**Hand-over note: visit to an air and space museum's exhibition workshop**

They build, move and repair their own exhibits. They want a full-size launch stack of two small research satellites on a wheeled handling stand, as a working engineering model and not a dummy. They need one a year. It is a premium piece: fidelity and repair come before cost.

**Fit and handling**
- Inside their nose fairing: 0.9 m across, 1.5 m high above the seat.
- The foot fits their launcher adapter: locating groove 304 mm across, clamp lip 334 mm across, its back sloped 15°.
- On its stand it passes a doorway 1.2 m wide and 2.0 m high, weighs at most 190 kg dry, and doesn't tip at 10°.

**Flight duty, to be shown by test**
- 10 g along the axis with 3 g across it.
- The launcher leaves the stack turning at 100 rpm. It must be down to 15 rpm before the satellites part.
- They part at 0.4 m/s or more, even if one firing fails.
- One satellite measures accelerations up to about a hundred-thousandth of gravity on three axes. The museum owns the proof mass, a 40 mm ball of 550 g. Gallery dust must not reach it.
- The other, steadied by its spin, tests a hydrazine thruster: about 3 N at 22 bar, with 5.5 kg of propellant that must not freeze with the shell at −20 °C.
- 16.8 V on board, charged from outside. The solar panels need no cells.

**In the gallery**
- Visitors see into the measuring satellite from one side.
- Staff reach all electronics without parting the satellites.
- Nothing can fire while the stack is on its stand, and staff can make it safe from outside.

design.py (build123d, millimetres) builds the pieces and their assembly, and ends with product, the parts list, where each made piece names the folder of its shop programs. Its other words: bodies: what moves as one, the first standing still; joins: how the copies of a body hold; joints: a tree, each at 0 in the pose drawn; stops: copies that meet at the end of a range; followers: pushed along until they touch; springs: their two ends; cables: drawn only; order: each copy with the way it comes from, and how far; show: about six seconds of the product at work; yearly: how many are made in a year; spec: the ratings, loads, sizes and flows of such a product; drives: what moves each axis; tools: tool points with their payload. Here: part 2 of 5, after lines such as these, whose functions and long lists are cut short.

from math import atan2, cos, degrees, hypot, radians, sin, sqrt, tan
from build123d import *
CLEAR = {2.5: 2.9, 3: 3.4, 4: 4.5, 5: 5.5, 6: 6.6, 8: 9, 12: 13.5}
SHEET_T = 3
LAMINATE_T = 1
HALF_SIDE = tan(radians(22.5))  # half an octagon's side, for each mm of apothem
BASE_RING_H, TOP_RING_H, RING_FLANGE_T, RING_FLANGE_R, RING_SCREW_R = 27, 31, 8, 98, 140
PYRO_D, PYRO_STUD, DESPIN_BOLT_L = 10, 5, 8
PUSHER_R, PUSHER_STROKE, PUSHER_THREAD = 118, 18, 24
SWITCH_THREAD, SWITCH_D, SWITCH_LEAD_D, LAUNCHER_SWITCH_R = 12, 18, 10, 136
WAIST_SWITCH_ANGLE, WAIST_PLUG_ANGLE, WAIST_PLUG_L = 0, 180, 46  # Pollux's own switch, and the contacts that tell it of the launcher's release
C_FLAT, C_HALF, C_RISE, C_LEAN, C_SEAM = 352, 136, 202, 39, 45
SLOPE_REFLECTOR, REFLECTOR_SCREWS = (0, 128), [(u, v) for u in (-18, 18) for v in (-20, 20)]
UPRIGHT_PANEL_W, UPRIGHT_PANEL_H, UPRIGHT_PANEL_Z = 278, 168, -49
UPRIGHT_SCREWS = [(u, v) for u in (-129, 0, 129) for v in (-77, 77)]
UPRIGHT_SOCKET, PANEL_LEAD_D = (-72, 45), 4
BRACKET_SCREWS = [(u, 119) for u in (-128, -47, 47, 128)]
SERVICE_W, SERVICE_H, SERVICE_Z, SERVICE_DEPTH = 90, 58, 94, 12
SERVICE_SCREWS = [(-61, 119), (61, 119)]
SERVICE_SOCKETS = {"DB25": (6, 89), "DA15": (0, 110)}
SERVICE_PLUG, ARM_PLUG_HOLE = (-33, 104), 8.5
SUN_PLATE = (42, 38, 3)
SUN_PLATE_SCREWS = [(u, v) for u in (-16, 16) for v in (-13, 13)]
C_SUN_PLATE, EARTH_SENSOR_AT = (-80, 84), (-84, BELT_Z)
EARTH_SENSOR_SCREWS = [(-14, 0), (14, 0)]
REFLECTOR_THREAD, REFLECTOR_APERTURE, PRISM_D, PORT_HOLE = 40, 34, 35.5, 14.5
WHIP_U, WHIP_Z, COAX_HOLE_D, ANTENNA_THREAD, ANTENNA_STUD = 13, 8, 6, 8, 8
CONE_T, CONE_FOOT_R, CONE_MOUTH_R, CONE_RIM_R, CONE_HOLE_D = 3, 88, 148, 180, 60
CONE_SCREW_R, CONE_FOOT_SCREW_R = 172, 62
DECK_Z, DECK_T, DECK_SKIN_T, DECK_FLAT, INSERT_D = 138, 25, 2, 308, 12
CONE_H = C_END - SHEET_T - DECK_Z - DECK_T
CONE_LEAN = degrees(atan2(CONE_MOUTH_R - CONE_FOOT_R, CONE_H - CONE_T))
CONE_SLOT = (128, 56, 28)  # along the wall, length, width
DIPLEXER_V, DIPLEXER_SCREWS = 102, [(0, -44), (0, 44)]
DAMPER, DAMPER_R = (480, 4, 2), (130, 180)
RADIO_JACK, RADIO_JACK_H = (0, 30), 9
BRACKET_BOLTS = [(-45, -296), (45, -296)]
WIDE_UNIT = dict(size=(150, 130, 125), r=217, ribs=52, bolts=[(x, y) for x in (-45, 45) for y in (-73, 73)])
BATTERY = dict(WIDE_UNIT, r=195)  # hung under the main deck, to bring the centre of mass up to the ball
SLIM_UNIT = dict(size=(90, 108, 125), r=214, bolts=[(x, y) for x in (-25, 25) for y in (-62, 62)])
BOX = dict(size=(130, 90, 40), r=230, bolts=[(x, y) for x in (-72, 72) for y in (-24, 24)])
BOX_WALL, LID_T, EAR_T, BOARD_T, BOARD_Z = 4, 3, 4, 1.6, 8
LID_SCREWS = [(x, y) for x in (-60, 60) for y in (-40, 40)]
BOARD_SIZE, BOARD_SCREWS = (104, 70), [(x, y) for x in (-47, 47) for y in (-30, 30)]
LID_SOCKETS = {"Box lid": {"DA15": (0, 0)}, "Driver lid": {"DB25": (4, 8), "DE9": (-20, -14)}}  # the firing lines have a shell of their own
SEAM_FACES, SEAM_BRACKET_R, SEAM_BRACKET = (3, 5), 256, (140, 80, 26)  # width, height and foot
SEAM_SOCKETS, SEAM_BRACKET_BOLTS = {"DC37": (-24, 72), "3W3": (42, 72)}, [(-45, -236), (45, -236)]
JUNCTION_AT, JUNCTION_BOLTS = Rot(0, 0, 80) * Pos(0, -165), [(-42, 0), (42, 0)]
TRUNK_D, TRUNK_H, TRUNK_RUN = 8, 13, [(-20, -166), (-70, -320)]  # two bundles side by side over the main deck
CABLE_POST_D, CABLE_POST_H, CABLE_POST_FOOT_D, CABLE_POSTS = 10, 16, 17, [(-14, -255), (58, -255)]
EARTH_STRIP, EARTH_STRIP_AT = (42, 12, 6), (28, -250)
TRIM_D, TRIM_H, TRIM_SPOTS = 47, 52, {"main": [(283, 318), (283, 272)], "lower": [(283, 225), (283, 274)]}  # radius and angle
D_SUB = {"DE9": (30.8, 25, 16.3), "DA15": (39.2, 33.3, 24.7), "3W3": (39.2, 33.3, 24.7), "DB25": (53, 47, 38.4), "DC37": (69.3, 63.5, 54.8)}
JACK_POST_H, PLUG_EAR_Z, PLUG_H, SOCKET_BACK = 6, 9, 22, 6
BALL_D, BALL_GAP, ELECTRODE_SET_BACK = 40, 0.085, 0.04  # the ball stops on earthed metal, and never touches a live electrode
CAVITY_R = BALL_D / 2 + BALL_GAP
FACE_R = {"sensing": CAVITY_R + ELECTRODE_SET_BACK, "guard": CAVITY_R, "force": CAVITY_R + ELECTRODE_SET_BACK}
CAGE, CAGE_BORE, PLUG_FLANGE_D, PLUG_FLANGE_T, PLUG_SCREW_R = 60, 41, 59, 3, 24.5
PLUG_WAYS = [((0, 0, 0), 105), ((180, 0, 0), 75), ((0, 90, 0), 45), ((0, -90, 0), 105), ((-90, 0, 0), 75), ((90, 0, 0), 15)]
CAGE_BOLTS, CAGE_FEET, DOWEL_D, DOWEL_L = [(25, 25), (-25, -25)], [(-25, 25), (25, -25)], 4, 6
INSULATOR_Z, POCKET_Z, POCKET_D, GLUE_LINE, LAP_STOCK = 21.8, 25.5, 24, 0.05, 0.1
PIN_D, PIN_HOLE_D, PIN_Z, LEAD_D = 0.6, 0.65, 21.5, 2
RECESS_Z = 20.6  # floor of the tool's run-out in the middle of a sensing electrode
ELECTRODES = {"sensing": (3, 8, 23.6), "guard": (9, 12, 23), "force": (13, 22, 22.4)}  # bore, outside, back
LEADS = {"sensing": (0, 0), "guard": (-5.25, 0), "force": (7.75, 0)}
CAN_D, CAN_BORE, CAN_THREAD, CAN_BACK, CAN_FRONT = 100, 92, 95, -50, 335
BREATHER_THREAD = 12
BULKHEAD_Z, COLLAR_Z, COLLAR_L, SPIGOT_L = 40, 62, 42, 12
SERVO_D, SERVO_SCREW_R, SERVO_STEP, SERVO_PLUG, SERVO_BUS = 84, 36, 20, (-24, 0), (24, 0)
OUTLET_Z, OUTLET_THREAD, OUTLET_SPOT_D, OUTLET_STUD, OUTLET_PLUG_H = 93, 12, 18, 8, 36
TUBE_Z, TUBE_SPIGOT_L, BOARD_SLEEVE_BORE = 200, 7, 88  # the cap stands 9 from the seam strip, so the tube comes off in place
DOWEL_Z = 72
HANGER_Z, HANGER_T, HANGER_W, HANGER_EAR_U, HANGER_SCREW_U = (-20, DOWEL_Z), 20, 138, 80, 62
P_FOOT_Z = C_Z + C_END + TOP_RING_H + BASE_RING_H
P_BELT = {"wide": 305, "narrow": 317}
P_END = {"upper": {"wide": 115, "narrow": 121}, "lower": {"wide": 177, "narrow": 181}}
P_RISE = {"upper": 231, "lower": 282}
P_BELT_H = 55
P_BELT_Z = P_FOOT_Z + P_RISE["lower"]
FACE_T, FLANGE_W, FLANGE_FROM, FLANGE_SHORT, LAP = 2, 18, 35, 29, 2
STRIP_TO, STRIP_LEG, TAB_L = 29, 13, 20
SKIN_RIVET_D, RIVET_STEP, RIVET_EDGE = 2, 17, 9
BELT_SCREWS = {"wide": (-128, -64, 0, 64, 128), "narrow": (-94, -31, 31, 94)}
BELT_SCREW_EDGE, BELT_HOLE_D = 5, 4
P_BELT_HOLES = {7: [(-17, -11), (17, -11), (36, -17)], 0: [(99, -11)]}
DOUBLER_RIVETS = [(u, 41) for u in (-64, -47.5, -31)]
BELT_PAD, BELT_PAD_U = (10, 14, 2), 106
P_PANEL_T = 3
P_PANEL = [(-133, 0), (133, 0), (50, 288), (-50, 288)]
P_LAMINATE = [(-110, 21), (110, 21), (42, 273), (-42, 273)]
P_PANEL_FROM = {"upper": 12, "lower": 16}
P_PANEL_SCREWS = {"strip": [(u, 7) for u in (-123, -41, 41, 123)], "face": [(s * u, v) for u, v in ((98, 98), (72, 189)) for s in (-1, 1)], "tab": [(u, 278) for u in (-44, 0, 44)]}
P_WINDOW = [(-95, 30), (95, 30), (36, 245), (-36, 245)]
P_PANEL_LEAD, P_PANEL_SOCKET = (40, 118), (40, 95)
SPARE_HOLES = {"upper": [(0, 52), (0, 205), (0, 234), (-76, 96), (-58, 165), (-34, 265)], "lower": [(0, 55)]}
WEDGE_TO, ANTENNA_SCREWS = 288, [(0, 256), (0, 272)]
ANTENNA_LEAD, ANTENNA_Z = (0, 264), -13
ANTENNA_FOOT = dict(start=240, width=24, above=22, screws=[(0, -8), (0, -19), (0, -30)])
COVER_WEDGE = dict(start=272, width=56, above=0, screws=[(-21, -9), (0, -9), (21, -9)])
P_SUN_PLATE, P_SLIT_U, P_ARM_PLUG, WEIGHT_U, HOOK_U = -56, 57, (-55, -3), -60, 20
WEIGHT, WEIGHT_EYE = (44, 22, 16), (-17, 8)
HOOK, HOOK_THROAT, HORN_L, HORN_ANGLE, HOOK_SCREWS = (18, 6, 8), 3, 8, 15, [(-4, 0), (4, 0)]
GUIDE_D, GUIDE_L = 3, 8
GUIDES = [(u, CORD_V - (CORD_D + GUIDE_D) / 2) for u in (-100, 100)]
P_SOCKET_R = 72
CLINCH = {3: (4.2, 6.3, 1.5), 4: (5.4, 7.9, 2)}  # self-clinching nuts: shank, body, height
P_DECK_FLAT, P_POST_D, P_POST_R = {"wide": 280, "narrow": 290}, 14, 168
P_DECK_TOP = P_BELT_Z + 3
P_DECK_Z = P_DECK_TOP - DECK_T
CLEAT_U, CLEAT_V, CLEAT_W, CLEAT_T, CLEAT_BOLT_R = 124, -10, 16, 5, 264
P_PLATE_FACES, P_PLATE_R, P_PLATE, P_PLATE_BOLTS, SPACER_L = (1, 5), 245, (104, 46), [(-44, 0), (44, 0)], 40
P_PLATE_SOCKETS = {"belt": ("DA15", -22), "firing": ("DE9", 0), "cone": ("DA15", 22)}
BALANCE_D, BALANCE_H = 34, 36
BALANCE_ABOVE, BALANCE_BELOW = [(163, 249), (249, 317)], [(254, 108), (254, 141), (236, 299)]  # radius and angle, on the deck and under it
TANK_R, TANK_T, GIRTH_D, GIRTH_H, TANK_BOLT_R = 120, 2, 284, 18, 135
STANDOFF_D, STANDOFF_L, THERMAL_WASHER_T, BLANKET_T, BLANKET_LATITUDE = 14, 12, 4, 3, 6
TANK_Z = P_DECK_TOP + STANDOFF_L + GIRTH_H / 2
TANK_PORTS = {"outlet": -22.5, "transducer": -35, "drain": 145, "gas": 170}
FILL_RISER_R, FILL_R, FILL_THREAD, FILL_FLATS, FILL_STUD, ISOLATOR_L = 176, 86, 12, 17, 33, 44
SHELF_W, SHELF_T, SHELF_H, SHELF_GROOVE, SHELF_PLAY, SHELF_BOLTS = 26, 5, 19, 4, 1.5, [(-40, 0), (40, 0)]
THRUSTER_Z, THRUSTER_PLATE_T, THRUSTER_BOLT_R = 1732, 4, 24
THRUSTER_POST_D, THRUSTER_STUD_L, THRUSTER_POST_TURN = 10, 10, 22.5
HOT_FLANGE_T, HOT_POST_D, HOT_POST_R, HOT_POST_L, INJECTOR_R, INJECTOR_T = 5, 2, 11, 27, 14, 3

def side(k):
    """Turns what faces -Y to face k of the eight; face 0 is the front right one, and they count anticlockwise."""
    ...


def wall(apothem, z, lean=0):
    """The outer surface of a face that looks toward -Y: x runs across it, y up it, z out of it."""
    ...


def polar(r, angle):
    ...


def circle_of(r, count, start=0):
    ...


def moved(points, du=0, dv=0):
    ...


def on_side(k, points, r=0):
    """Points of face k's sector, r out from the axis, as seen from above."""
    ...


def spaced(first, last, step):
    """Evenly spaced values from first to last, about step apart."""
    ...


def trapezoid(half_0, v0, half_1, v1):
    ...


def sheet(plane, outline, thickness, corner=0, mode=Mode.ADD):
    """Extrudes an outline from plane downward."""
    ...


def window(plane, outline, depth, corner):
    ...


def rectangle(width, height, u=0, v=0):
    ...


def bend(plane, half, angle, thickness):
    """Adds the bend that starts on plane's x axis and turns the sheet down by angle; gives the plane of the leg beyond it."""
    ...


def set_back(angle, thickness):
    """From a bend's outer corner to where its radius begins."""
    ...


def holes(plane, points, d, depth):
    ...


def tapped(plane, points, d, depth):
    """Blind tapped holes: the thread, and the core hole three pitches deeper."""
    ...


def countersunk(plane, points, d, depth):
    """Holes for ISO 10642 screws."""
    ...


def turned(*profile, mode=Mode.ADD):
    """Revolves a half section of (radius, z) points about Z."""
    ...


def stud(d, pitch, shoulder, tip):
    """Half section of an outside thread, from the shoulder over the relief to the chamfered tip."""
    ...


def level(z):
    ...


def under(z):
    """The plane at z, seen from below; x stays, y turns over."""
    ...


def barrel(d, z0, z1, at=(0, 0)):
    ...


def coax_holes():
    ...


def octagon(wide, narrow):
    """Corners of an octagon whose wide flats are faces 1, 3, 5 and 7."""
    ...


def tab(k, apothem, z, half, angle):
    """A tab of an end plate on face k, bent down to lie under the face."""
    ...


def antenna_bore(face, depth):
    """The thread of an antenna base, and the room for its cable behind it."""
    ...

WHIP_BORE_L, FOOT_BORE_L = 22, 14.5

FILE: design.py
def make_reflector_cell():
    """z = 0 bears on the outside of the panel; the prism is potted against the lip."""
    with BuildPart() as part:
        turned((REFLECTOR_APERTURE / 2, 1), (21.5, 1), (22, 0.5), (22, 0), *stud(REFLECTOR_THREAD, 1, 0, -14), (PRISM_D / 2 + 0.25, -14), (PRISM_D / 2 + 0.25, -1), (REFLECTOR_APERTURE / 2, -1))
    return part.part


NUT_PIN_HOLES = circle_of(22, 2)  # for a pin spanner


def make_reflector_nut():
    with BuildPart() as part:
        turned((REFLECTOR_THREAD / 2, 0), (23.5, 0), (24, 0.5), (24, 5.5), (23.5, 6), (REFLECTOR_THREAD / 2, 6))
        holes(level(6), NUT_PIN_HOLES, 2, 3)
    return part.part


REFLECTOR_FLANGE_D, REFLECTOR_FLANGE_T = 62, 5


def make_reflector_flange():
    """Screwed behind a sloping panel, in place of a nut."""
    r, top = REFLECTOR_FLANGE_D / 2, REFLECTOR_FLANGE_T
    with BuildPart() as part:
        turned((REFLECTOR_THREAD / 2, 0), (r - 0.5, 0), (r, 0.5), (r, top - 0.5), (r - 0.5, top), (REFLECTOR_THREAD / 2, top))
        holes(level(top), REFLECTOR_SCREWS, 2.5, top)
    return part.part


def make_prism():
    """A corner cube, ground round; z = 0 is its window."""
    depth = 27
    with BuildPart() as part:
        with BuildSketch():
            RegularPolygon(depth * sqrt(2), 3)
        with BuildSketch(level(-depth + 0.5)):
            RegularPolygon(0.5 * sqrt(2), 3)
        loft()
        Cylinder(PRISM_D / 2, 2 * depth, mode=Mode.INTERSECT)
    return part.part


def make_port_bezel():
    with BuildPart() as part:
        turned((PORT_HOLE / 2, 1.5), (13, 1.5), (14, 0.5), (14, 0), (PORT_HOLE / 2, 0))
    return part.part


def make_sun_sensor():
    with BuildPart() as part:
        turned((0, 3.5), (5, 3.2), (9, 2.3), (9, 1.5), (7, 1.5), (7, -16), (0, -16))
    return part.part


def make_sun_plate():
    width, height, thickness = SUN_PLATE
    with BuildPart() as part:
        sheet(level(thickness), rectangle(width, height), thickness, 2)
        window(level(thickness), rectangle(18, 18), 1, 1)
        holes(level(thickness), SUN_PLATE_SCREWS, CLEAR[2.5], thickness)
    return part.part


def make_earth_sensor():
    with BuildPart() as part:
        sheet(level(17), rectangle(44, 36), 17, 2)
        window(level(17), rectangle(36, 28), 4, 2)
        holes(under(0), EARTH_SENSOR_SCREWS, 3, 7)
    return part.part


def jack_posts(shell):
    pitch = D_SUB[shell][1]
    return [(-pitch / 2, 0), (pitch / 2, 0)]


def socket_cutout(plane, shell, at, depth):
    """The opening and the two tapped holes of a D-subminiature socket."""
    window(plane, rectangle(D_SUB[shell][2] + 2, 11, *at), depth, 2.2)
    holes(plane, moved(jack_posts(shell), *at), 3, depth)


TRAY_RELIEFS = moved(SUN_PLATE_SCREWS[2:], *C_SUN_PLATE)  # room for two screws' tips


def make_service_tray():
    """Stands behind the service opening; z = 0 bears on the inside of the belt."""
    depth = SERVICE_DEPTH + 3
    with BuildPart() as part:
        sheet(level(0), rectangle(136, SERVICE_H + 8, 0, SERVICE_Z), depth, 3)
        window(level(0), rectangle(SERVICE_W, SERVICE_H, 0, SERVICE_Z), SERVICE_DEPTH, 10)
        holes(level(0), SERVICE_SCREWS, 3, depth)
        for shell, at in SERVICE_SOCKETS.items():
            socket_cutout(level(-SERVICE_DEPTH), shell, at, 3)
        holes(level(-SERVICE_DEPTH), [SERVICE_PLUG], ARM_PLUG_HOLE, 3)
        holes(level(0), TRAY_RELIEFS, 3.4, depth)
        window(level(-SERVICE_DEPTH), rectangle(72, 7, 0, SERVICE_Z - 20), 3, 3)
    return part.part


def make_socket(shell):
    flange, _, length = D_SUB[shell]
    with BuildPart() as part:
        sheet(level(1), rectangle(flange, 12.5), 1, 1)
        sheet(level(7), trapezoid(length / 2 - 1.4, -4, length / 2, 4), 6, 2)
        sheet(level(0), rectangle(length + 1, 10), SOCKET_BACK, 2.2)
        holes(level(1), jack_posts(shell), 3.1, 1)
    return part.part


def jack_post_head(z, points):
    with BuildSketch(level(z)) as hexagons:
        with Locations(*points):
            RegularPolygon(2.5, 6, major_radius=False, rotation=30)
    extrude(hexagons.sketch, amount=JACK_POST_H)
    holes(level(z + JACK_POST_H), points, 3, JACK_POST_H - 1)


def make_jack_post():
    """Holds a socket, and takes a screw of its plug."""
    with BuildPart() as part:
        jack_post_head(0, [(0, 0)])
        barrel(3, -5, 0)
    return part.part


def make_plug(shell):
    """Mates with a socket of its shell, in the socket's coordinates; its ears bear on the jack posts."""
    flange, _, length = D_SUB[shell]
    half, neck = length / 2 + 1, round(length / 4 + 1)
    with BuildPart() as part:
        sheet(level(7), rectangle(2 * half, 10), 6, 2)
        sheet(level(PLUG_EAR_Z), rectangle(flange, 14), PLUG_EAR_Z - 7, 1)
        with BuildSketch(Plane.XZ):
            Polygon((-half, 7), (half, 7), (half, 15), (neck, PLUG_H), (-neck, PLUG_H), (-half, 15), align=None)
        extrude(amount=7, both=True)
        window(level(7), trapezoid(length / 2 - 1.4, -4, length / 2, 4), 6, 2)
        holes(level(PLUG_EAR_Z), jack_posts(shell), 3.1, PLUG_EAR_Z - 7)
    return part.part


def make_arm_plug():
    with BuildPart() as part:
        sheet(level(5), rectangle(20, 12), 5, 1.5)
        barrel(8, -10, 0)
    return part.part


# ---------------------------------------------------------------- Pollux's shell; each cone is drawn upward from its belt edge

OTHER = {"wide": "narrow", "narrow": "wide"}
KIND = ["narrow", "wide"] * 4


def p_lean(cone, kind):
    return degrees(atan2(P_BELT[kind] - P_END[cone][kind], P_RISE[cone]))


def p_length(cone, kind):
    return hypot(P_BELT[kind] - P_END[cone][kind], P_RISE[cone])


def p_wall(cone, kind):
    return wall(P_BELT[kind], 0, p_lean(cone, kind))


def p_half(cone, kind, v):
    """Half the width of a face between its outer corners, v from the belt."""
    at_belt, at_end = (sqrt(2) * flats[OTHER[kind]] - flats[kind] for flats in (P_BELT, P_END[cone]))
    return at_belt + (at_end - at_belt) * v / p_length(cone, kind)


def p_foot(cone, kind):
    """Where a face begins, so that its inner corner clears the belt."""
    return FACE_T * tan(radians(p_lean(cone, kind))) + 0.05


def p_taper(cone, kind):
    """Angle between a face's edge and its middle line."""
    return degrees(atan2(p_half(cone, kind, 0) - p_half(cone, kind, 100), 100))


def belt_rivets(cone, kind):
    last = p_half(cone, kind, RIVET_EDGE) - 12
    return [(u, RIVET_EDGE) for u in spaced(-last, last, RIVET_STEP)]


def end_rivets(cone):
    v = p_length(cone, "narrow") - RIVET_EDGE
    last = p_half(cone, "narrow", v) - 16
    return [(u, v) for u in spaced(-last, last, RIVET_STEP)]


def seam_rivets(cone):
    """The rows down both edges of a narrow face."""
    rows = spaced(FLANGE_FROM + 10, p_length(cone, "narrow") - FLANGE_SHORT - 13, RIVET_STEP)
    return [(way * (p_half(cone, "narrow", v) - RIVET_EDGE), v) for way in (-1, 1) for v in rows]


def panel_screws(cone, row):
    return moved(P_PANEL_SCREWS[row], 0, P_PANEL_FROM[cone])


def narrow_face(cone):
    """Laps over the flanges of the wide faces beside it; its rivet holes are the pattern through which theirs are drilled at assembly."""
    plane, v0, v1 = p_wall(cone, "narrow"), p_foot(cone, "narrow"), p_length(cone, "narrow")
    with BuildPart() as part:
        sheet(plane, trapezoid(p_half(cone, "narrow", v0) + LAP, v0, p_half(cone, "narrow", v1) + LAP, v1), FACE_T)
        holes(plane, belt_rivets(cone, "narrow") + end_rivets(cone) + seam_rivets(cone), SKIN_RIVET_D + 0.1, FACE_T)
        holes(plane, SPARE_HOLES[cone], 6, FACE_T)
        if cone == "upper":
            holes(plane, ANTENNA_SCREWS, CLEAR[3], FACE_T)
            holes(plane, [ANTENNA_LEAD], 4, FACE_T)
            holes(plane, DOUBLER_RIVETS, SKIN_RIVET_D + 0.1, FACE_T)
    return part.part


def make_doubler():
    """Riveted inside an upper narrow face, above the belt's fittings."""
    with BuildPart() as part:
        sheet(level(0), rectangle(46, 12, *DOUBLER_RIVETS[1]), FACE_T, 3)
        holes(level(0), DOUBLER_RIVETS, SKIN_RIVET_D + 0.1, FACE_T)
    return part.part


def wide_face(cone):
    """A frame under a solar panel, with a flange down each edge."""
    plane, v0, v1 = p_wall(cone, "wide"), p_foot(cone, "wide"), p_length(cone, "wide")
    beside = {way: Plane(Rot(0, 0, 45 * way) * p_wall(cone, "narrow").location) for way in (-1, 1)}
    angle, taper = plane.z_dir.get_angle(beside[1].z_dir), p_taper(cone, "wide")
    inset = (FACE_T / sin(radians(angle)) + set_back(angle, FACE_T)) / cos(radians(taper))
    middle, half = (FLANGE_FROM + v1 - FLANGE_SHORT) / 2, (v1 - FLANGE_SHORT - FLANGE_FROM) / 2
    with BuildPart() as part:
        sheet(plane, trapezoid(p_half(cone, "wide", v0) - inset, v0, p_half(cone, "wide", v1) - inset, v1), FACE_T)
        for way in (-1, 1):
            edge = Plane(plane.location * Pos(way * (p_half(cone, "wide", middle) - inset), middle) * Rot(0, 0, -way * (90 - taper)))
            sheet(bend(edge, half, angle, FACE_T), trapezoid(half, 0, half, FLANGE_W), FACE_T)
            holes(beside[way], [p for p in seam_rivets(cone) if p[0] * way < 0], SKIN_RIVET_D + 0.1, 2 * FACE_T)
        window(plane, moved(P_WINDOW, 0, P_PANEL_FROM[cone]), FACE_T, 15)
        holes(plane, belt_rivets(cone, "wide"), SKIN_RIVET_D + 0.1, FACE_T)
        holes(plane, panel_screws(cone, "strip") + panel_screws(cone, "tab"), CLEAR[3], FACE_T)
        holes(plane, panel_screws(cone, "face"), CLINCH[3][0], FACE_T)
    return part.part


def edge_strip(cone, kind):
    """Riveted under a face; the half belts close on its upright leg, which is tapped for their screws."""
    lean, plane = p_lean(cone, kind), p_wall(cone, kind).offset(-FACE_T)
    corner = (SHEET_T - FACE_T * cos(radians(lean))) / sin(radians(lean))
    start = corner + set_back(lean, SHEET_T)
    top = plane.from_local_coords((0, corner, 0)).Z - set_back(lean, SHEET_T)
    leg, half = wall(P_BELT[kind] - SHEET_T, 0), p_half(cone, kind, start) - 6
    with BuildPart() as part:
        sheet(leg, trapezoid(half, -STRIP_LEG, half, top), SHEET_T)
        bend(wall(P_BELT[kind] - SHEET_T, top), half, lean, SHEET_T)
        sheet(plane, trapezoid(half, start, p_half(cone, kind, STRIP_TO) - 6, STRIP_TO), SHEET_T)
        holes(leg, [(u, -BELT_SCREW_EDGE) for u in BELT_SCREWS[kind]], 3, SHEET_T)
        holes(plane, belt_rivets(cone, kind), SKIN_RIVET_D + 0.1, SHEET_T)
        if kind == "wide":
            holes(plane, panel_screws(cone, "strip"), 3, SHEET_T)
    return part.part


FILL_PORTS = ("drain", "gas")
FILL_VALVES = [polar(FILL_R, TANK_PORTS[port]) for port in FILL_PORTS]
FILL_PITCH = 2 * FILL_R * sin(radians(TANK_PORTS["gas"] - TANK_PORTS["drain"]) / 2)
SHELF = Pos(sum(map(Vector, FILL_VALVES), Vector()) / 2) * Rot(0, 0, (TANK_PORTS["gas"] + TANK_PORTS["drain"]) / 2 + 90)
P_SOCKET = side(0) * Pos(0, -P_SOCKET_R)


def round_the_valves(plane, width, depth, mode=Mode.ADD):
    """An oblong about the two fill valves, from plane downward."""
    with BuildSketch(plane) as sketch:
        SlotCenterToCenter(FILL_PITCH, width)
    extrude(sketch.sketch, amount=-depth, mode=mode)


def closure(cone):
    """The plate that ends a cone, with a tab under each face."""
    z, angle = P_RISE[cone], {kind: 90 - p_lean(cone, kind) for kind in OTHER}
    flat = {kind: P_END[cone][kind] - FACE_T / sin(radians(angle[kind])) - set_back(angle[kind], SHEET_T) for kind in OTHER}
    with BuildPart() as part:
        sheet(level(z), octagon(**flat), SHEET_T)
        for k, kind in enumerate(KIND):
            tab(k, flat[kind], z, sqrt(2) * flat[OTHER[kind]] - flat[kind] - 4, angle[kind])
            plane = Plane(side(k) * p_wall(cone, kind).location)
            if kind == "wide":
                holes(plane, panel_screws(cone, "tab"), 3, FACE_T + SHEET_T)
            else:
                holes(plane, end_rivets(cone), SKIN_RIVET_D + 0.1, FACE_T + SHEET_T)
        if cone == "upper":
            holes(level(z), [(0, 0)], 30, SHEET_T)  # the nozzle looks out here
            round_the_valves(Plane(SHELF).offset(z), SHELF_W + 2 * SHELF_PLAY, SHEET_T, Mode.SUBTRACT)  # the fill valves stand out here
            socket_cutout(Plane(P_SOCKET).offset(z), "DA15", (0, 0), SHEET_T)
        else:
            holes(level(z), circle_of(P_POST_R, 8), CLEAR[5], SHEET_T)
            holes(level(z), circle_of(PUSHER_R, 2, 45 - WAIST_SWITCH_ANGLE), SWITCH_LEAD_D, SHEET_T)
            holes(level(z), circle_of(RING_SCREW_R, 8, 22.5), CLEAR[6], SHEET_T)
    return part.part


def make_upper_narrow_face():
    return narrow_face("upper")


def make_lower_narrow_face():
    return narrow_face("lower")


def make_upper_wide_face():
    return wide_face("upper")


def make_lower_wide_face():
    return wide_face("lower")


def make_upper_narrow_strip():
    return edge_strip("upper", "narrow")


def make_lower_narrow_strip():
    return edge_strip("lower", "narrow")


def make_upper_wide_strip():
    return edge_strip("upper", "wide")


def make_lower_wide_strip():
    return edge_strip("lower", "wide")


def make_top_closure():
    return closure("upper")


def make_foot_plate():
    return closure("lower")


def belt_wall(k):
    """Face k of Pollux's belt; y = 0 is its middle line."""
    return Plane(side(k) * wall(P_BELT[KIND[k]], P_BELT_H / 2).location)


def belt_screws(k, way):
    return [(u, way * (P_BELT_H / 2 - BELT_SCREW_EDGE)) for u in BELT_SCREWS[KIND[k]]]


CLEAT_SCREWS = [(-CLEAT_U, CLEAT_V), (CLEAT_U, CLEAT_V)]


def make_half_belt():
    """Faces 6, 7, 0 and 1; the rear half is the same"""
    back = set_back(45, SHEET_T)
    with BuildPart() as part:
        for k in (6, 7, 0, 1):
            plane, half = belt_wall(k), p_half("upper", KIND[k], 0)
            butt = half - SHEET_T * HALF_SIDE - 0.2
            u0, u1 = (-butt if k == 6 else back - half), (butt if k == 1 else half - back)
            sheet(plane, rectangle(u1 - u0, P_BELT_H, (u0 + u1) / 2), SHEET_T)
            if k != 1:
                bend(Plane(plane.location * Pos(u1, 0) * Rot(0, 0, -90)), P_BELT_H / 2, 45, SHEET_T)
            holes(plane, belt_screws(k, -1) + belt_screws(k, 1), BELT_HOLE_D, SHEET_T)  # wide, to take up the bends' errors
        holes(belt_wall(6), [(WEIGHT_U, 0)], CLEAR[PYRO_STUD], SHEET_T)
        holes(belt_wall(7), [P_ARM_PLUG], ARM_PLUG_HOLE, SHEET_T)
        holes(belt_wall(0), moved(SUN_PLATE_SCREWS, P_SUN_PLATE), 2.5, SHEET_T)
        holes(belt_wall(0), [(P_SUN_PLATE, 0), (P_SLIT_U, 0)], 8, SHEET_T)
        holes(belt_wall(6), moved(HOOK_SCREWS, HOOK_U), CLEAR[3], SHEET_T)
        holes(belt_wall(6), GUIDES, GUIDE_D, SHEET_T)
        for k in (7, 1):
            holes(belt_wall(k), [(0, 0)], PORT_HOLE, SHEET_T)
            countersunk(belt_wall(k), CLEAT_SCREWS, 3, SHEET_T)
        for k, spare in P_BELT_HOLES.items():
            holes(belt_wall(k), spare, 5, SHEET_T)
    return part.part


def make_pollux_panel():
    with BuildPart() as part:
        sheet(level(P_PANEL_T), P_PANEL, P_PANEL_T, 2)
        holes(level(P_PANEL_T), sum(P_PANEL_SCREWS.values(), []), CLEAR[3], P_PANEL_T)
        holes(level(P_PANEL_T), [P_PANEL_LEAD], PANEL_LEAD_D, P_PANEL_T)
    return part.part


def make_pollux_laminate():
    with BuildPart() as part:
        sheet(level(LAMINATE_T), P_LAMINATE, LAMINATE_T, 1)
        holes(level(LAMINATE_T), [P_PANEL_LEAD], 2, LAMINATE_T)
    return part.part


def make_slit_sensor():
    with BuildPart() as part:
        sheet(level(2), rectangle(38, 10), 2, 2)
        window(level(2), rectangle(30, 2), 1, 0)
        barrel(7.7, -12, 0)
    return part.part


def make_belt_pad():
    with BuildPart() as part:
        sheet(level(BELT_PAD[2]), rectangle(*BELT_PAD[:2]), BELT_PAD[2], 1)
    return part.part


NARROW_LEAN = p_lean("upper", "narrow")


def wedge_seat():
    """The face that a wedge lies on, seen from inside, in the wedge's coordinates; y runs down it from the wedge's upper edge."""
    return Plane(Rot(-90 - NARROW_LEAN, 0, 0))


def wedge_screws():
    return [(u, WEDGE_TO - v) for u, v in ANTENNA_SCREWS]


def wedge(start, width, above, screws):
    """Lies near the top of a narrow face; its own top is level and has three tapped holes."""
    _, y, z = wedge_seat().from_local_coords((0, WEDGE_TO - start, 0))
    with BuildSketch(Plane.YZ) as section:
        Polygon(*[(0, 0)] * (above > 0), (0, above), (y - 3, above), (y - 3, z), (y, z), align=None)
    extrude(section.sketch, amount=width / 2, both=True)
    tapped(level(above), screws, 3, 5)


def antenna_face():
    """The outer face of the antenna foot."""
    return wall(3 - wedge_seat().from_local_coords((0, WEDGE_TO - ANTENNA_FOOT["start"], 0)).Y, ANTENNA_Z)


FOOT_LEAD, FOOT_LEAD_L = (ANTENNA_LEAD[0], WEDGE_TO - ANTENNA_LEAD[1]), 10


def make_antenna_foot():
    """Carries an antenna base, whose cable goes in through the skin. Its three screws take the clip of the stowed whip"""
    with BuildPart() as part:
        wedge(**ANTENNA_FOOT)
        tapped(wedge_seat(), wedge_screws(), 3, 5)
        antenna_bore(antenna_face(), FOOT_BORE_L)
        holes(wedge_seat(), [FOOT_LEAD], 4, FOOT_LEAD_L)
    return part.part


def make_cover_wedge():
    """Its three screws take a transport cover"""
    with BuildPart() as part:
        wedge(**COVER_WEDGE)
    return part.part


def make_despin_weight():
    """Sits on a separation bolt; z = 0 bears on the belt. Its cord is led through the cross hole and swaged into a loop."""
    length, height, thickness = WEIGHT
    with BuildPart() as part:
        sheet(level(thickness), rectangle(length, height), thickness, 4)
        holes(under(0), [(0, 0)], PYRO_D + 0.5, DESPIN_BOLT_L)
        holes(level(thickness), [(0, 0)], PYRO_STUD, thickness)
        holes(wall(height / 2, 0), [WEIGHT_EYE], 2.5, height)
    return part.part


def make_cord_hook():
    """The cord's eye lies round it, under the horn. The horn points against the cord's pull, and sheds the eye when the cord stands radial."""
    length, width, height = HOOK
    throat, tip = (-length / 2, HOOK_THROAT), -length / 2 - HORN_L
    with BuildPart() as part:
        with BuildSketch(Plane.XZ) as outline:
            Polygon((-length / 2, 0), (length / 2, 0), (length / 2, height), (tip, height), (tip, HOOK_THROAT + HORN_L * tan(radians(HORN_ANGLE))), throat, align=None)
            fillet(outline.vertices().sort_by_distance(throat)[0], 1.6)
            fillet(outline.vertices().group_by(Axis.X)[0], 1)
        extrude(amount=width / 2, both=True)
        tapped(under(0), HOOK_SCREWS, 3, 4.5)
    return part.part


# ---------------------------------------------------------------- Castor's cones and decks


def cone_wall(k):
    """The plane that touches the cone's outside on face k; y runs up the wall."""
    return Plane(side(k) * wall(CONE_FOOT_R + CONE_T / cos(radians(CONE_LEAN)), CONE_T, -CONE_LEAN).location)


CONE_CORNER_R = 8

def make_thrust_cone():
    """Leads the load from a ring to a deck; z = 0 stands on the deck."""
    out = CONE_T * tan(radians(90 - CONE_LEAN) / 2)
    inside = [(CONE_HOLE_D / 2, CONE_T), (CONE_FOOT_R, CONE_T), (CONE_MOUTH_R, CONE_H), (CONE_RIM_R, CONE_H)]
    outside = [(CONE_RIM_R, CONE_H - CONE_T), (CONE_MOUTH_R + out, CONE_H - CONE_T), (CONE_FOOT_R + out, 0), (CONE_HOLE_D / 2, 0)]
    with BuildPart() as part:
        with BuildSketch(Plane.XZ) as section:
            Polygon(*inside, *outside, align=None)
            for corner, grow in ((inside[1], 0), (inside[2], CONE_T), (outside[1], 0), (outside[2], CONE_T)):
                fillet(section.vertices().sort_by_distance(corner)[0], CONE_CORNER_R + grow)
        revolve(axis=Axis.Z)
        holes(level(CONE_H), circle_of(CONE_SCREW_R, 16), CLINCH[4][0], CONE_T)
        holes(level(CONE_H), coax_holes(), COAX_HOLE_D, CONE_T)
        holes(level(CONE_T), circle_of(CONE_FOOT_SCREW_R, 8), CLEAR[5], CONE_T)
        along, length, width = CONE_SLOT
        with BuildSketch(cone_wall(0).offset(1)):
            with Locations((0, along)):
                SlotOverall(length, width, rotation=90)
        extrude(amount=-6, mode=Mode.SUBTRACT)
        holes(cone_wall(1), moved(DIPLEXER_SCREWS, 0, DIPLEXER_V), 3, 2 * CONE_T)
    return part.part


EDGING_T = 8


def make_slot_edging():
    """Lines the upper cone's cable slot."""
    _, length, width = CONE_SLOT
    with BuildPart() as part:
        with BuildSketch():
            SlotOverall(length - 0.2, width - 0.2, rotation=90)
            SlotOverall(length - 6, width - 6, rotation=90, mode=Mode.SUBTRACT)
        extrude(amount=EDGING_T)
    return part.part


MAIN_BRACKETS, LOWER_BRACKETS, C_BOXES, C_BATTERIES = range(1, 8), (0, 2, 4, 6), (2, 6), (3, 5)
C_UNITS = {1: "Tape recorder", 7: "Telemetry encoder", 2: "Transmitter", 4: "Magnetometer", 6: "Command receiver"}


def unit_form(k):
    return WIDE_UNIT if k % 2 else SLIM_UNIT


def hanger_bolts(z):
    return on_side(0, [(-HANGER_EAR_U, 0), (HANGER_EAR_U, 0)], z)


def deck_inserts(deck):
    """Where a deck has its potted inserts"""
    points = circle_of(CONE_FOOT_SCREW_R, 8) + [polar(*spot) for spot in TRIM_SPOTS[deck]]
    if deck == "main":
        points += [p for k in MAIN_BRACKETS for p in on_side(k, BRACKET_BOLTS)]
        points += [p for k in C_BOXES for p in on_side(k, BOX["bolts"], BOX["r"])]
        points += [p for k in C_BATTERIES for p in on_side(k, BATTERY["bolts"], BATTERY["r"])]
        points += [p for z in HANGER_Z for p in hanger_bolts(z)]
        return points + [tuple((JUNCTION_AT * Pos(*p)).position)[:2] for p in JUNCTION_BOLTS]
    points += [p for k in LOWER_BRACKETS for p in on_side(k, BRACKET_BOLTS)]
    points += [p for k in SEAM_FACES for p in on_side(k, SEAM_BRACKET_BOLTS)]
    return points + [p for k in C_UNITS for p in on_side(k, unit_form(k)["bolts"], unit_form(k)["r"])]


def deck_skin(deck):
    with BuildPart() as part:
        sheet(level(DECK_SKIN_T), octagon(DECK_FLAT, DECK_FLAT), DECK_SKIN_T, 5)
        holes(level(DECK_SKIN_T), deck_inserts(deck), INSERT_D + 0.2, DECK_SKIN_T)
        holes(level(DECK_SKIN_T), [(0, 0)], 44, DECK_SKIN_T)
    return part.part


def make_main_deck_skin():
    return deck_skin("main")


def make_lower_deck_skin():
    return deck_skin("lower")


def make_core(deck):
    """Honeycomb, drawn solid but for the cut cells along its edge"""
    thickness, half = DECK_T - 2 * DECK_SKIN_T, (DECK_FLAT - 1) * HALF_SIDE
    edge = [(u, -DECK_FLAT + (3.5 if i % 2 else 1)) for i, u in enumerate(spaced(-half, half, half / 20)[:-1])]
    with BuildPart() as part:
        sheet(level(thickness), [p for k in range(8) for p in on_side(k, edge)], thickness)
        holes(level(thickness), deck_inserts(deck), INSERT_D + 0.2, thickness)
        holes(level(thickness), [(0, 0)], 44, thickness)
    return part.part


def make_insert(bore):
    with BuildPart() as part:
        turned((bore / 2, 0), (INSERT_D / 2, 0), (INSERT_D / 2, DECK_T), (bore / 2, DECK_T))
    return part.part


def make_damper():
    """Soft magnetic strip: its hysteresis in the earth's field brakes the spin that the yo-yo leaves, until the ball can float."""
    length, width, thickness = DAMPER
    with BuildPart() as part:
        sheet(level(thickness), rectangle(length, width), thickness)
    return part.part


def make_deck_bracket():
    """An angle from the shell to a deck."""
    flat, back, half = C_FLAT - SHEET_T, set_back(90, SHEET_T), 138
    with BuildPart() as part:
        sheet(wall(flat, 0), trapezoid(half, 113, half, DECK_Z - back), SHEET_T)
        sheet(bend(wall(flat, DECK_Z - back), half, 90, SHEET_T), [(-half, 0), (half, 0), (half - 4, 12), (60, 55), (-60, 55), (4 - half, 12)], SHEET_T)
        holes(wall(flat, 0), BRACKET_SCREWS, 3, SHEET_T)
        holes(wall(flat, 0), [(u, v - UPRIGHT_PANEL_Z) for u, v in UPRIGHT_SCREWS if v > 0], CLEAR[3], SHEET_T)  # room for the panel screws' tips
        holes(level(DECK_Z), BRACKET_BOLTS, CLEAR[5], SHEET_T)
    return part.part


SEAM_FACE = wall(SEAM_BRACKET_R, 0)


def make_seam_bracket():
    """Stands on the lower deck, behind a window. All the harness that crosses the seam parts at its sockets. Drawn foot upward, like a deck bracket."""
    width, height, foot = SEAM_BRACKET
    back, half = set_back(90, SHEET_T), width / 2
    with BuildPart() as part:
        sheet(SEAM_FACE, trapezoid(half, DECK_Z - height, half, DECK_Z - back), SHEET_T)
        sheet(bend(wall(SEAM_BRACKET_R, DECK_Z - back), half, 90, SHEET_T), trapezoid(half, 0, half, foot), SHEET_T)
        holes(level(DECK_Z), SEAM_BRACKET_BOLTS, CLEAR[5], SHEET_T)
        for shell, at in SEAM_SOCKETS.items():
            socket_cutout(SEAM_FACE, shell, at, SHEET_T)
    return part.part


def brass_mass(d, h):
    with BuildPart() as part:
        turned((CLEAR[5] / 2, 0), (d / 2 - 1, 0), (d / 2, 1), (d / 2, h - 1), (d / 2 - 1, h), (CLEAR[5] / 2, h))
    return part.part


def make_trim_mass():
    """Each of the four is finished longer or shorter, with a screw to suit, until the centre of mass lies on the ball; all are drawn alike"""
    return brass_mass(TRIM_D, TRIM_H)


# ---------------------------------------------------------------- boxes, boards and bought units


def ears(bolts):
    x, y = bolts[-1]
    sheet(level(EAR_T), rectangle(2 * x + 14, 2 * y + 14), EAR_T, 4)
    holes(level(EAR_T), bolts, CLEAR[5], EAR_T)


def socket_nose(z):
    flange, _, length = D_SUB["DA15"]
    sheet(level(z + 1), rectangle(flange, 12.5), 1, 1)
    sheet(level(z + 7), trapezoid(length / 2 - 1.4, -4, length / 2, 4), 6, 2)
    jack_post_head(z + 1, jack_posts("DA15"))


def make_unit(size, bolts, ribs=0, radio=False, **_):
    """A bought unit: a case with a lid, stiffening ribs, feet, one DA15 socket on top for all its leads, and on a radio an SMA jack"""
    width, depth, height = size
    with BuildPart() as part:
        ears(bolts)
        sheet(level(height), rectangle(width - 4, depth - 2), height, 2)
        sheet(level(height), rectangle(width, depth), 0.3 * height, 2)
        for y in (-1, 1):
            sheet(level(height), rectangle(width, 10, 0, y * (depth / 2 - 16)), height)
        for x, y in bolts if ribs else []:
            for way in (-1, 1):
                sheet(level(ribs), rectangle(1.6, 16, x + 6 * way, y - 3 * y / abs(y)), ribs)
        socket_nose(height)
        if radio:
            barrel(6.35, height, height + RADIO_JACK_H, RADIO_JACK)
    return part.part


def make_box():
    """Milled case for one board, which lies on the two ledges."""
    width, depth, height = BOX["size"]
    x, y, boss = width / 2 - BOX_WALL, depth / 2 - BOX_WALL, 7
    with BuildPart() as part:
        ears(BOX["bolts"])
        sheet(level(height), rectangle(width, depth), height, 4)
        fillet([e for e in part.edges().filter_by(Axis.Z) if abs(abs(e.center().X) - width / 2) < 0.01 and e.center().Z < EAR_T], 6.5)
        window(level(height), rectangle(2 * x, 2 * (y - boss - 1)), height - BOARD_Z, 6.5)
        window(level(height), rectangle(2 * (x - boss - 1), 2 * y), height - BOARD_Z, 6.5)
        window(level(height), rectangle(82, 2 * y), height - BOX_WALL, 6.5)
        tapped(level(height), LID_SCREWS, 3, 8)
        holes(level(BOARD_Z), BOARD_SCREWS, 3, BOARD_Z)
    return part.part


def lid(name):
    with BuildPart() as part:
        sheet(level(LID_T), rectangle(*BOX["size"][:2]), LID_T, 4)
        holes(level(LID_T), LID_SCREWS, CLEAR[3], LID_T)
        for shell, at in LID_SOCKETS[name].items():
            socket_cutout(level(LID_T), shell, at, LID_T)
    return part.part


def make_box_lid():
    return lid("Box lid")


def make_driver_lid():
    return lid("Driver lid")


def box_board():
    with BuildPart() as part:
        sheet(level(BOARD_T), rectangle(*BOARD_SIZE), BOARD_T, 3)
        holes(level(BOARD_T), BOARD_SCREWS, 3.2, BOARD_T)
    return part.part


def make_power_board():
    return box_board()


def make_driver_board():
    return box_board()


SERVO_HOLE_D = 14


def make_servo_board():
    with BuildPart() as part:
        barrel(SERVO_D, 0, BOARD_T)
        holes(level(BOARD_T), circle_of(SERVO_SCREW_R, 3, 90), 3.2, BOARD_T)
        holes(level(BOARD_T), [(0, 0)], SERVO_HOLE_D, BOARD_T)
    return part.part


def make_junction():
    """Terminal modules on a rail, where the harness branches."""
    with BuildPart() as part:
        sheet(level(EAR_T), rectangle(100, 34), EAR_T, 3)
        holes(level(EAR_T), JUNCTION_BOLTS, CLEAR[5], EAR_T)
        with Locations(*[(x, 0, EAR_T) for x in (-25.5, -8.5, 8.5, 25.5)]):
            Box(15, 28, 22, align=(Align.CENTER, Align.CENTER, Align.MIN))
    return part.part


def make_tie_mount():
    """Bonded to the deck; its tie goes round both bundles."""
    loop = TRUNK_D + 0.3
    with BuildPart() as part:
        with BuildSketch(Plane.XZ):
            Rectangle(10, TRUNK_H, align=(Align.CENTER, Align.MIN))
            with Locations((0, TRUNK_H)):
                SlotOverall(2 * loop + 2.4, loop + 2.4)
                SlotOverall(2 * loop, loop, mode=Mode.SUBTRACT)
        extrude(amount=2, both=True)
        sheet(level(2), rectangle(19, 19), 2, 2)
    return part.part


def make_cable_post():
    """Bonded to the deck; a lead is laced to its neck."""
    r, neck = CABLE_POST_D / 2, CABLE_POST_H - 5
    with BuildPart() as part:
        turned((0, 0), (CABLE_POST_FOOT_D / 2, 0), (CABLE_POST_FOOT_D / 2, 1), (r, 1.5), (r, neck - 3), (r - 1.5, neck - 3), (r - 1.5, neck), (r, neck), (r, CABLE_POST_H - 1), (r - 1, CABLE_POST_H), (0, CABLE_POST_H))
    return part.part


def make_earth_strip():
    """The one point at which the supply's return is earthed to the structure; it is bonded with silver-filled epoxy."""
    length, width, height = EARTH_STRIP
    with BuildPart() as part:
        sheet(level(2), rectangle(length, width), 2, 1)
        for x in spaced(6 - length / 2, length / 2 - 6, 10):
            barrel(4, 2, height, (x, 0))
    return part.part


def make_diplexer():
    """The diplexer, or the phasing hybrid, which has the same case."""
    with BuildPart() as part:
        sheet(level(3), rectangle(30, 98), 3, 2)
        sheet(level(18), rectangle(30, 78), 18, 1)
        sheet(level(20), rectangle(34, 80), 2, 1)
        holes(level(3), DIPLEXER_SCREWS, CLEAR[3], 3)
    return part.part


# ---------------------------------------------------------------- accelerometer

PLUG_PLACES = [Rot(*way) * Rot(0, 0, turn) for way, turn in PLUG_WAYS]
PLUG_SCREWS = circle_of(PLUG_SCREW_R, 3)
PLUG_TOP = CAGE / 2 + PLUG_FLANGE_T
BULKHEAD_FRONT = COLLAR_Z + COLLAR_L + SPIGOT_L
FEEDTHROUGH_Z, CAP_Z, SEAL_Z = BULKHEAD_Z + 12, CAN_FRONT - 6, BULKHEAD_Z + 4.5


def dowel_holes(plane, points):
    """Reamed blind holes, drilled 1 deeper."""
    holes(plane, points, DOWEL_D, DOWEL_L + 0.5)
    holes(plane, points, DOWEL_D - 0.1, DOWEL_L + 1.5)


def make_cage():
    """Its six faces are ground: they set the ball's gap."""
    with BuildPart() as part:
        Box(CAGE, CAGE, CAGE)
        for at in PLUG_PLACES:
            face = Plane(at * Pos(0, 0, CAGE / 2))
            holes(face, [(0, 0)], CAGE_BORE, CAGE / 2)
            tapped(face, PLUG_SCREWS, 2.5, 6)
        holes(level(CAGE / 2), CAGE_BOLTS, CLEAR[4], CAGE)
        dowel_holes(level(CAGE / 2), CAGE_FEET)
    return part.part


def make_electrode_plug(cavity_r=CAVITY_R):
    """Six of these close the spherical cavity; their cones stay 0.3 apart. Tip and bonded electrodes are lapped as one, to size from the flange;
    the two live electrodes are then taken back. The earthed tip and guard ring are the ball's stops, and empty it of its charge."""
    r = CAGE_BORE / 2 - 0.02
    with BuildPart() as part:
        turned((0, 13), (12.8, 13), (r, r + 0.2), (r, CAGE / 2), (PLUG_FLANGE_D / 2, CAGE / 2), (PLUG_FLANGE_D / 2, PLUG_TOP - 1.5), (PLUG_FLANGE_D / 2 - 1.5, PLUG_TOP), (0, PLUG_TOP))
        Sphere(cavity_r, mode=Mode.SUBTRACT)
        holes(level(POCKET_Z), [(0, 0)], POCKET_D, POCKET_Z)
        holes(level(PLUG_TOP), [(0, 0)], 22, 4)
        holes(level(PLUG_TOP), LEADS.values(), LEAD_D + 0.1, PLUG_TOP - POCKET_Z)
        countersunk(level(PLUG_TOP), PLUG_SCREWS, 2.5, PLUG_FLANGE_T)
    return part.part


def make_insulator():
    """Centres each electrode in a step of its own."""
    with BuildPart() as part:
        barrel(POCKET_D - 0.06, INSULATOR_Z, POCKET_Z - GLUE_LINE)
        for _, outside, back in ELECTRODES.values():
            holes(level(back + GLUE_LINE), [(0, 0)], outside, back)
        holes(level(POCKET_Z), LEADS.values(), PIN_HOLE_D, POCKET_Z)
    return part.part


def electrode(kind, stock=0):
    """A ring or button whose face is part of a sphere about the cavity's centre; a hole in its back takes its lead's pin."""
    bore, outside, back = ELECTRODES[kind]
    with BuildPart() as part:
        barrel(outside - 0.04, 16, back)
        holes(under(16), [(0, 0)], bore, (RECESS_Z if kind == "sensing" else back) - 16)
        Sphere(FACE_R[kind] - stock, mode=Mode.SUBTRACT)
        holes(level(back), [LEADS[kind]], PIN_HOLE_D, back - PIN_Z + 0.2)
    return part.part


def make_sensing_electrode():
    return electrode("sensing")


def make_guard_ring():
    return electrode("guard")


def make_force_electrode():
    return electrode("force")


def make_lead():
    """A thin pin from inside an electrode through the insulator, sleeved where it passes the plug."""
    with BuildPart() as part:
        barrel(PIN_D, PIN_Z, PLUG_TOP)
        barrel(LEAD_D, POCKET_Z - GLUE_LINE, PLUG_TOP - 2)
    return part.part


def make_ball():
    with BuildPart() as part:
        Sphere(BALL_D / 2)
    return part.part


def make_cage_spacer():
    with BuildPart() as part:
        turned((CLEAR[4] / 2, CAGE / 2), (4, CAGE / 2), (4, BULKHEAD_Z), (CLEAR[4] / 2, BULKHEAD_Z))
    return part.part


def make_cage_foot():
    """Two of these stand across from the two spacers, and dowel the cage to the bulkhead."""
    r, z0, z1 = DOWEL_D / 2 - 0.01, CAGE / 2 - DOWEL_L, BULKHEAD_Z + DOWEL_L
    with BuildPart() as part:
        turned((0, z0), (r - 0.4, z0), (r, z0 + 0.4), (r, CAGE / 2), (4, CAGE / 2), (4, BULKHEAD_Z), (r, BULKHEAD_Z), (r, z1 - 0.4), (r - 0.4, z1), (0, z1))
    return part.part


COLLAR_TOP = Plane((0, CAN_D / 2, DOWEL_Z), z_dir=(0, 1, 0))
OUTLET = Plane((0, CAN_D / 2 - 1, OUTLET_Z), x_dir=(1, 0, 0), z_dir=(0, 1, 0))
BULKHEAD_BORE_R = 28


def make_bulkhead():
    """Carries the cage and shuts the can; the boards stand on its other side. A dowel in its collar sets the ball's place and axes in the satellite.
    The front hanger clamps only this collar, and the boards' cables leave by a socket in it."""
    land, collar_end = CAN_BORE / 2 - 0.05, COLLAR_Z + COLLAR_L
    with BuildPart() as part:
        turned(
            (8, BULKHEAD_Z), (land - 1, BULKHEAD_Z), (land, BULKHEAD_Z + 2),
            (land, SEAL_Z - 1.4), (land - 1.55, SEAL_Z - 1.4), (land - 1.55, SEAL_Z + 1.4), (land, SEAL_Z + 1.4), (land, COLLAR_Z - SPIGOT_L),
            *stud(CAN_THREAD, 1.5, COLLAR_Z, COLLAR_Z - SPIGOT_L)[::-1], (CAN_D / 2, COLLAR_Z), (CAN_D / 2, collar_end),
            *stud(CAN_THREAD, 1.5, collar_end, BULKHEAD_FRONT), (BULKHEAD_BORE_R, BULKHEAD_FRONT), (BULKHEAD_BORE_R, FEEDTHROUGH_Z), (8, FEEDTHROUGH_Z),
        )
        tapped(under(BULKHEAD_Z), [(x, -y) for x, y in CAGE_BOLTS], 4, 12)
        tapped(level(BULKHEAD_FRONT), circle_of(SERVO_SCREW_R, 3, 90), 3, 8)
        dowel_holes(under(BULKHEAD_Z), [(x, -y) for x, y in CAGE_FEET])
        dowel_holes(COLLAR_TOP, [(0, 0)])
        holes(OUTLET.offset(1), [(0, 0)], OUTLET_SPOT_D, 1)
        holes(OUTLET, [(0, 0)], OUTLET_THREAD, OUTLET_STUD + 2)
        holes(OUTLET, [(0, 0)], OUTLET_THREAD - 1, CAN_D / 2 - BULKHEAD_BORE_R + 2)
    return part.part


def mouth(z, way, length=SPIGOT_L, bore=CAN_BORE):
    """Half section of a can's inside thread with its relief, from the mouth at z inward."""
    r, end = CAN_THREAD / 2, z + way * length
    return [(r, z), (r, end), (r + 0.2, end), (r + 0.2, end + 3 * way), (bore / 2, end + 3 * way)]


def make_vacuum_can():
    """Keeps dust out on the ground; in orbit it empties to space through the breather in its back."""
    edge = COLLAR_Z - SPIGOT_L - 3
    lead_in = [(CAN_BORE / 2 + 0.75, edge), (CAN_BORE / 2, edge - 1.4)]  # for the O-ring
    with BuildPart() as part:
        turned((0, CAN_BACK), (CAN_D / 2 - 1, CAN_BACK), (CAN_D / 2, CAN_BACK + 1), (CAN_D / 2, COLLAR_Z), *mouth(COLLAR_Z, -1)[:-1], *lead_in, (CAN_BORE / 2, CAN_BACK + 4), (0, CAN_BACK + 4))
        holes(under(CAN_BACK), [(0, 0)], BREATHER_THREAD, 4)
    return part.part


def make_breather():
    with BuildPart() as part:
        with BuildSketch():
            RegularPolygon(8.5, 6, major_radius=False)
        extrude(amount=5)
        barrel(BREATHER_THREAD, -6, 0)
        holes(level(5), [(0, 0)], 1.2, 11)
    return part.part


def make_board_sleeve():
    """Covers the boards. It unscrews into the room that the tube has left, and nothing passes through it."""
    start, tip = COLLAR_Z + COLLAR_L, TUBE_Z + TUBE_SPIGOT_L
    with BuildPart() as part:
        turned((CAN_D / 2, start), (CAN_D / 2, TUBE_Z), *stud(CAN_THREAD, 1, TUBE_Z, tip), (BOARD_SLEEVE_BORE / 2, tip), *mouth(start, 1, bore=BOARD_SLEEVE_BORE)[::-1])
    return part.part


def make_housing_tube():
    """Comes off first, with its cap, and leaves through the window."""
    with BuildPart() as part:
        turned((CAN_D / 2, TUBE_Z), (CAN_D / 2, CAP_Z), *mouth(CAP_Z, -1), *mouth(TUBE_Z, 1, TUBE_SPIGOT_L)[::-1])
    return part.part


def make_outlet_socket():
    """M12 circular socket to IEC 61076-2-101."""
    with BuildPart() as part:
        with BuildSketch():
            RegularPolygon(7, 6, major_radius=False)
        extrude(amount=4)
        barrel(OUTLET_THREAD, -OUTLET_STUD, 14)
    return part.part


def make_outlet_plug():
    """In its socket's coordinates. Its coupling nut and its body are drawn as one"""
    with BuildPart() as part:
        turned((OUTLET_THREAD / 2, 5), (7.5, 5), (7.5, 26), (5, OUTLET_PLUG_H), (0, OUTLET_PLUG_H), (0, 14), (OUTLET_THREAD / 2, 14))
    return part.part


def make_housing_cap():
    with BuildPart() as part:
        turned((12, CAP_Z), (42, CAP_Z), (42, CAP_Z - SPIGOT_L), *stud(CAN_THREAD, 1.5, CAP_Z, CAP_Z - SPIGOT_L)[::-1], (CAN_D / 2, CAP_Z), (CAN_D / 2, CAN_FRONT - 1), (CAN_D / 2 - 1, CAN_FRONT), (12, CAN_FRONT))
    return part.part


def make_access_plug():
    """Shuts an inspection hole; the boards come out when tube and sleeve are unscrewed."""
    with BuildPart() as part:
        turned((0, -8), *stud(24, 1, 0, -8)[::-1], (19, 0), (19, 1.5), (18.5, 2), (0, 2))
        with Locations((0, 0, 2)):
            Box(40, 4, 2, mode=Mode.SUBTRACT)
    return part.part


def make_feedthrough():
    with BuildPart() as part:
        barrel(16, -10, 0)
        with BuildSketch():
            RegularPolygon(12, 6)
        extrude(amount=6)
    return part.part


def make_spacer(d, flats, length):
    """Hexagon spacer, with a stud below and a tapped hole above."""
    with BuildPart() as part:
        with BuildSketch():
            RegularPolygon(flats / 2, 6, major_radius=False)
        extrude(amount=length)
        barrel(d, -d - 3, 0)
        holes(level(length), [(0, 0)], d, 2 * d + 2)
    return part.part


def make_hanger():
    """Hangs the housing from the main deck; Y is up."""
    half, ear = HANGER_W / 2, HANGER_EAR_U + 8
    with BuildPart() as part:
        with BuildSketch() as outline:
            Polygon((-half, 0.5), (half, 0.5), (half, DECK_Z - 8), (ear, DECK_Z - 8), (ear, DECK_Z), (-ear, DECK_Z), (-ear, DECK_Z - 8), (-half, DECK_Z - 8), align=None)
            fillet([v for v in outline.vertices() if abs(v.X) == half and v.Y > 1], 4)
            Circle(CAN_D / 2, mode=Mode.SUBTRACT)
            with Locations((0, 94)):
                RectangleRounded(110, 62, 12, mode=Mode.SUBTRACT)
        extrude(amount=HANGER_T / 2, both=True)
        holes(Plane((0, DECK_Z, 0), x_dir=(1, 0, 0), z_dir=(0, 1, 0)), [(-HANGER_EAR_U, 0), (HANGER_EAR_U, 0)], CLEAR[5], 8)
        tapped(wall(-0.5, 0), [(-HANGER_SCREW_U, 0), (HANGER_SCREW_U, 0)], 5, 12)
        holes(wall(-CAN_D / 2 + 1, 0), [(0, 0)], DOWEL_D, 20)  # the front hanger has the dowel
    return part.part


def make_hanger_cap():
    with BuildPart() as part:
        with BuildSketch() as outline:
            Circle(CAN_D / 2 + 5)
            Rectangle(HANGER_W, 20)
            Rectangle(2 * HANGER_W, CAN_D, align=(Align.CENTER, Align.MIN), mode=Mode.SUBTRACT)
            Rectangle(2 * HANGER_W, 1, mode=Mode.SUBTRACT)
            fillet([v for v in outline.vertices() if abs(v.Y + 10) < 0.01 and abs(v.X) < HANGER_SCREW_U], 3.5)
            Circle(CAN_D / 2, mode=Mode.SUBTRACT)
        extrude(amount=HANGER_T / 2, both=True)
        holes(wall(10, 0), [(-HANGER_SCREW_U, 0), (HANGER_SCREW_U, 0)], CLEAR[5], 10)
    return part.part


# ---------------------------------------------------------------- Pollux's deck, tank and thruster

P_BOXES, P_UNITS = (0, 4), {2: "Pollux battery", 6: "Pollux battery", 3: "Transponder", 7: "Sequencer"}
P_UNIT = dict(BOX, size=(130, 90, 56))
P_POST_L = P_DECK_Z - P_FOOT_Z - SHEET_T
PLATE_TOP = THRUSTER_Z - THERMAL_WASHER_T
THRUSTER_POST_L = PLATE_TOP - THRUSTER_PLATE_T - TANK_Z - GIRTH_H / 2
THRUSTER_POSTS = circle_of(TANK_BOLT_R, 4, THRUSTER_POST_TURN)
SHELF_Z = PLATE_TOP + SPACER_L
FILL_Z = SHELF_Z + SHELF_H - SHELF_GROOVE
TOMMY_Z = THRUSTER_POST_L - 30  # a bar through this hole tightens the post
HOT_POSTS, THRUSTER_BOLTS = circle_of(HOT_POST_R, 3), circle_of(THRUSTER_BOLT_R, 3, 60)


def cleat_frames():
    return [side(k) * Pos(u, 0) for k in (1, 3, 5, 7) for u, _ in CLEAT_SCREWS]


def pollux_inserts():
    """Where the deck has its threaded inserts; those over the posts are plain."""
    cleats = [tuple((frame * Pos(0, -CLEAT_BOLT_R)).position)[:2] for frame in cleat_frames()]
    plates = [p for k in P_PLATE_FACES for p in on_side(k, P_PLATE_BOLTS, P_PLATE_R)]
    masses = [polar(*spot) for spot in BALANCE_ABOVE + BALANCE_BELOW]
    return circle_of(TANK_BOLT_R, 8) + cleats + plates + [p for k in (*P_BOXES, *P_UNITS) for p in on_side(k, BOX["bolts"], BOX["r"])] + masses


def pollux_layer(thickness):
    with BuildPart() as part:
        sheet(level(thickness), octagon(**P_DECK_FLAT), thickness, 10)
        holes(level(thickness), [(0, 0)], 2 * (TANK_R + TANK_T + BLANKET_T), thickness)
        holes(level(thickness), pollux_inserts() + circle_of(P_POST_R, 8), INSERT_D + 0.2, thickness)
    return part.part


def make_pollux_deck():
    """One of the two skins of the sandwich."""
    return pollux_layer(DECK_SKIN_T)


def make_pollux_core():
    """Honeycomb, drawn solid"""
    return pollux_layer(DECK_T - 2 * DECK_SKIN_T)


def make_balance_mass():
    """The five lie across the batteries' line, so that Pollux's greatest inertia is about the thruster's axis.
    On the spin table each is finished longer or shorter, with a screw to suit, until Pollux runs true; all are drawn alike"""
    return brass_mass(BALANCE_D, BALANCE_H)


def plate_socket(u):
    return Pos(u, 0, SHEET_T) * Rot(0, 0, 90)


def make_connector_plate():
    """Stands on the deck under a solar panel's window, and takes the plugs of one half belt and one cone."""
    with BuildPart() as part:
        sheet(level(SHEET_T), rectangle(*P_PLATE), SHEET_T, 4)
        holes(level(SHEET_T), P_PLATE_BOLTS, CLEAR[5], SHEET_T)
        for shell, u in P_PLATE_SOCKETS.values():
            socket_cutout(Plane(plate_socket(u)), shell, (0, 0), SHEET_T)
    return part.part


CLEAT_FACE = wall(P_BELT["wide"] - SHEET_T, P_BELT_Z + P_BELT_H / 2 + CLEAT_V - P_DECK_TOP)


def make_deck_cleat():
    """Ties the deck to the belt, over the edge strip, so that the shell takes the side loads and the posts only the thrust; z = 0 stands on the deck."""
    _, nose, z = CLEAT_FACE.origin
    heel, back, toe = nose + 8, nose + 16, 8 - CLEAT_BOLT_R
    with BuildPart() as part:
        with BuildSketch(Plane.YZ) as outline:
            Polygon((toe, 0), (toe, CLEAT_T), (back, CLEAT_T), (back, z + 4), (nose, z + 4), (nose, z - 4), (heel, z - 4), (heel, 0), align=None)
            fillet([outline.vertices().sort_by_distance(corner)[0] for corner in ((back, CLEAT_T), (heel, z - 4))], 3.2)
        extrude(amount=CLEAT_W / 2, both=True)
        holes(level(CLEAT_T), [(0, -CLEAT_BOLT_R)], 6, CLEAT_T)
        tapped(CLEAT_FACE, [(0, 0)], 3, 8.5)
    return part.part
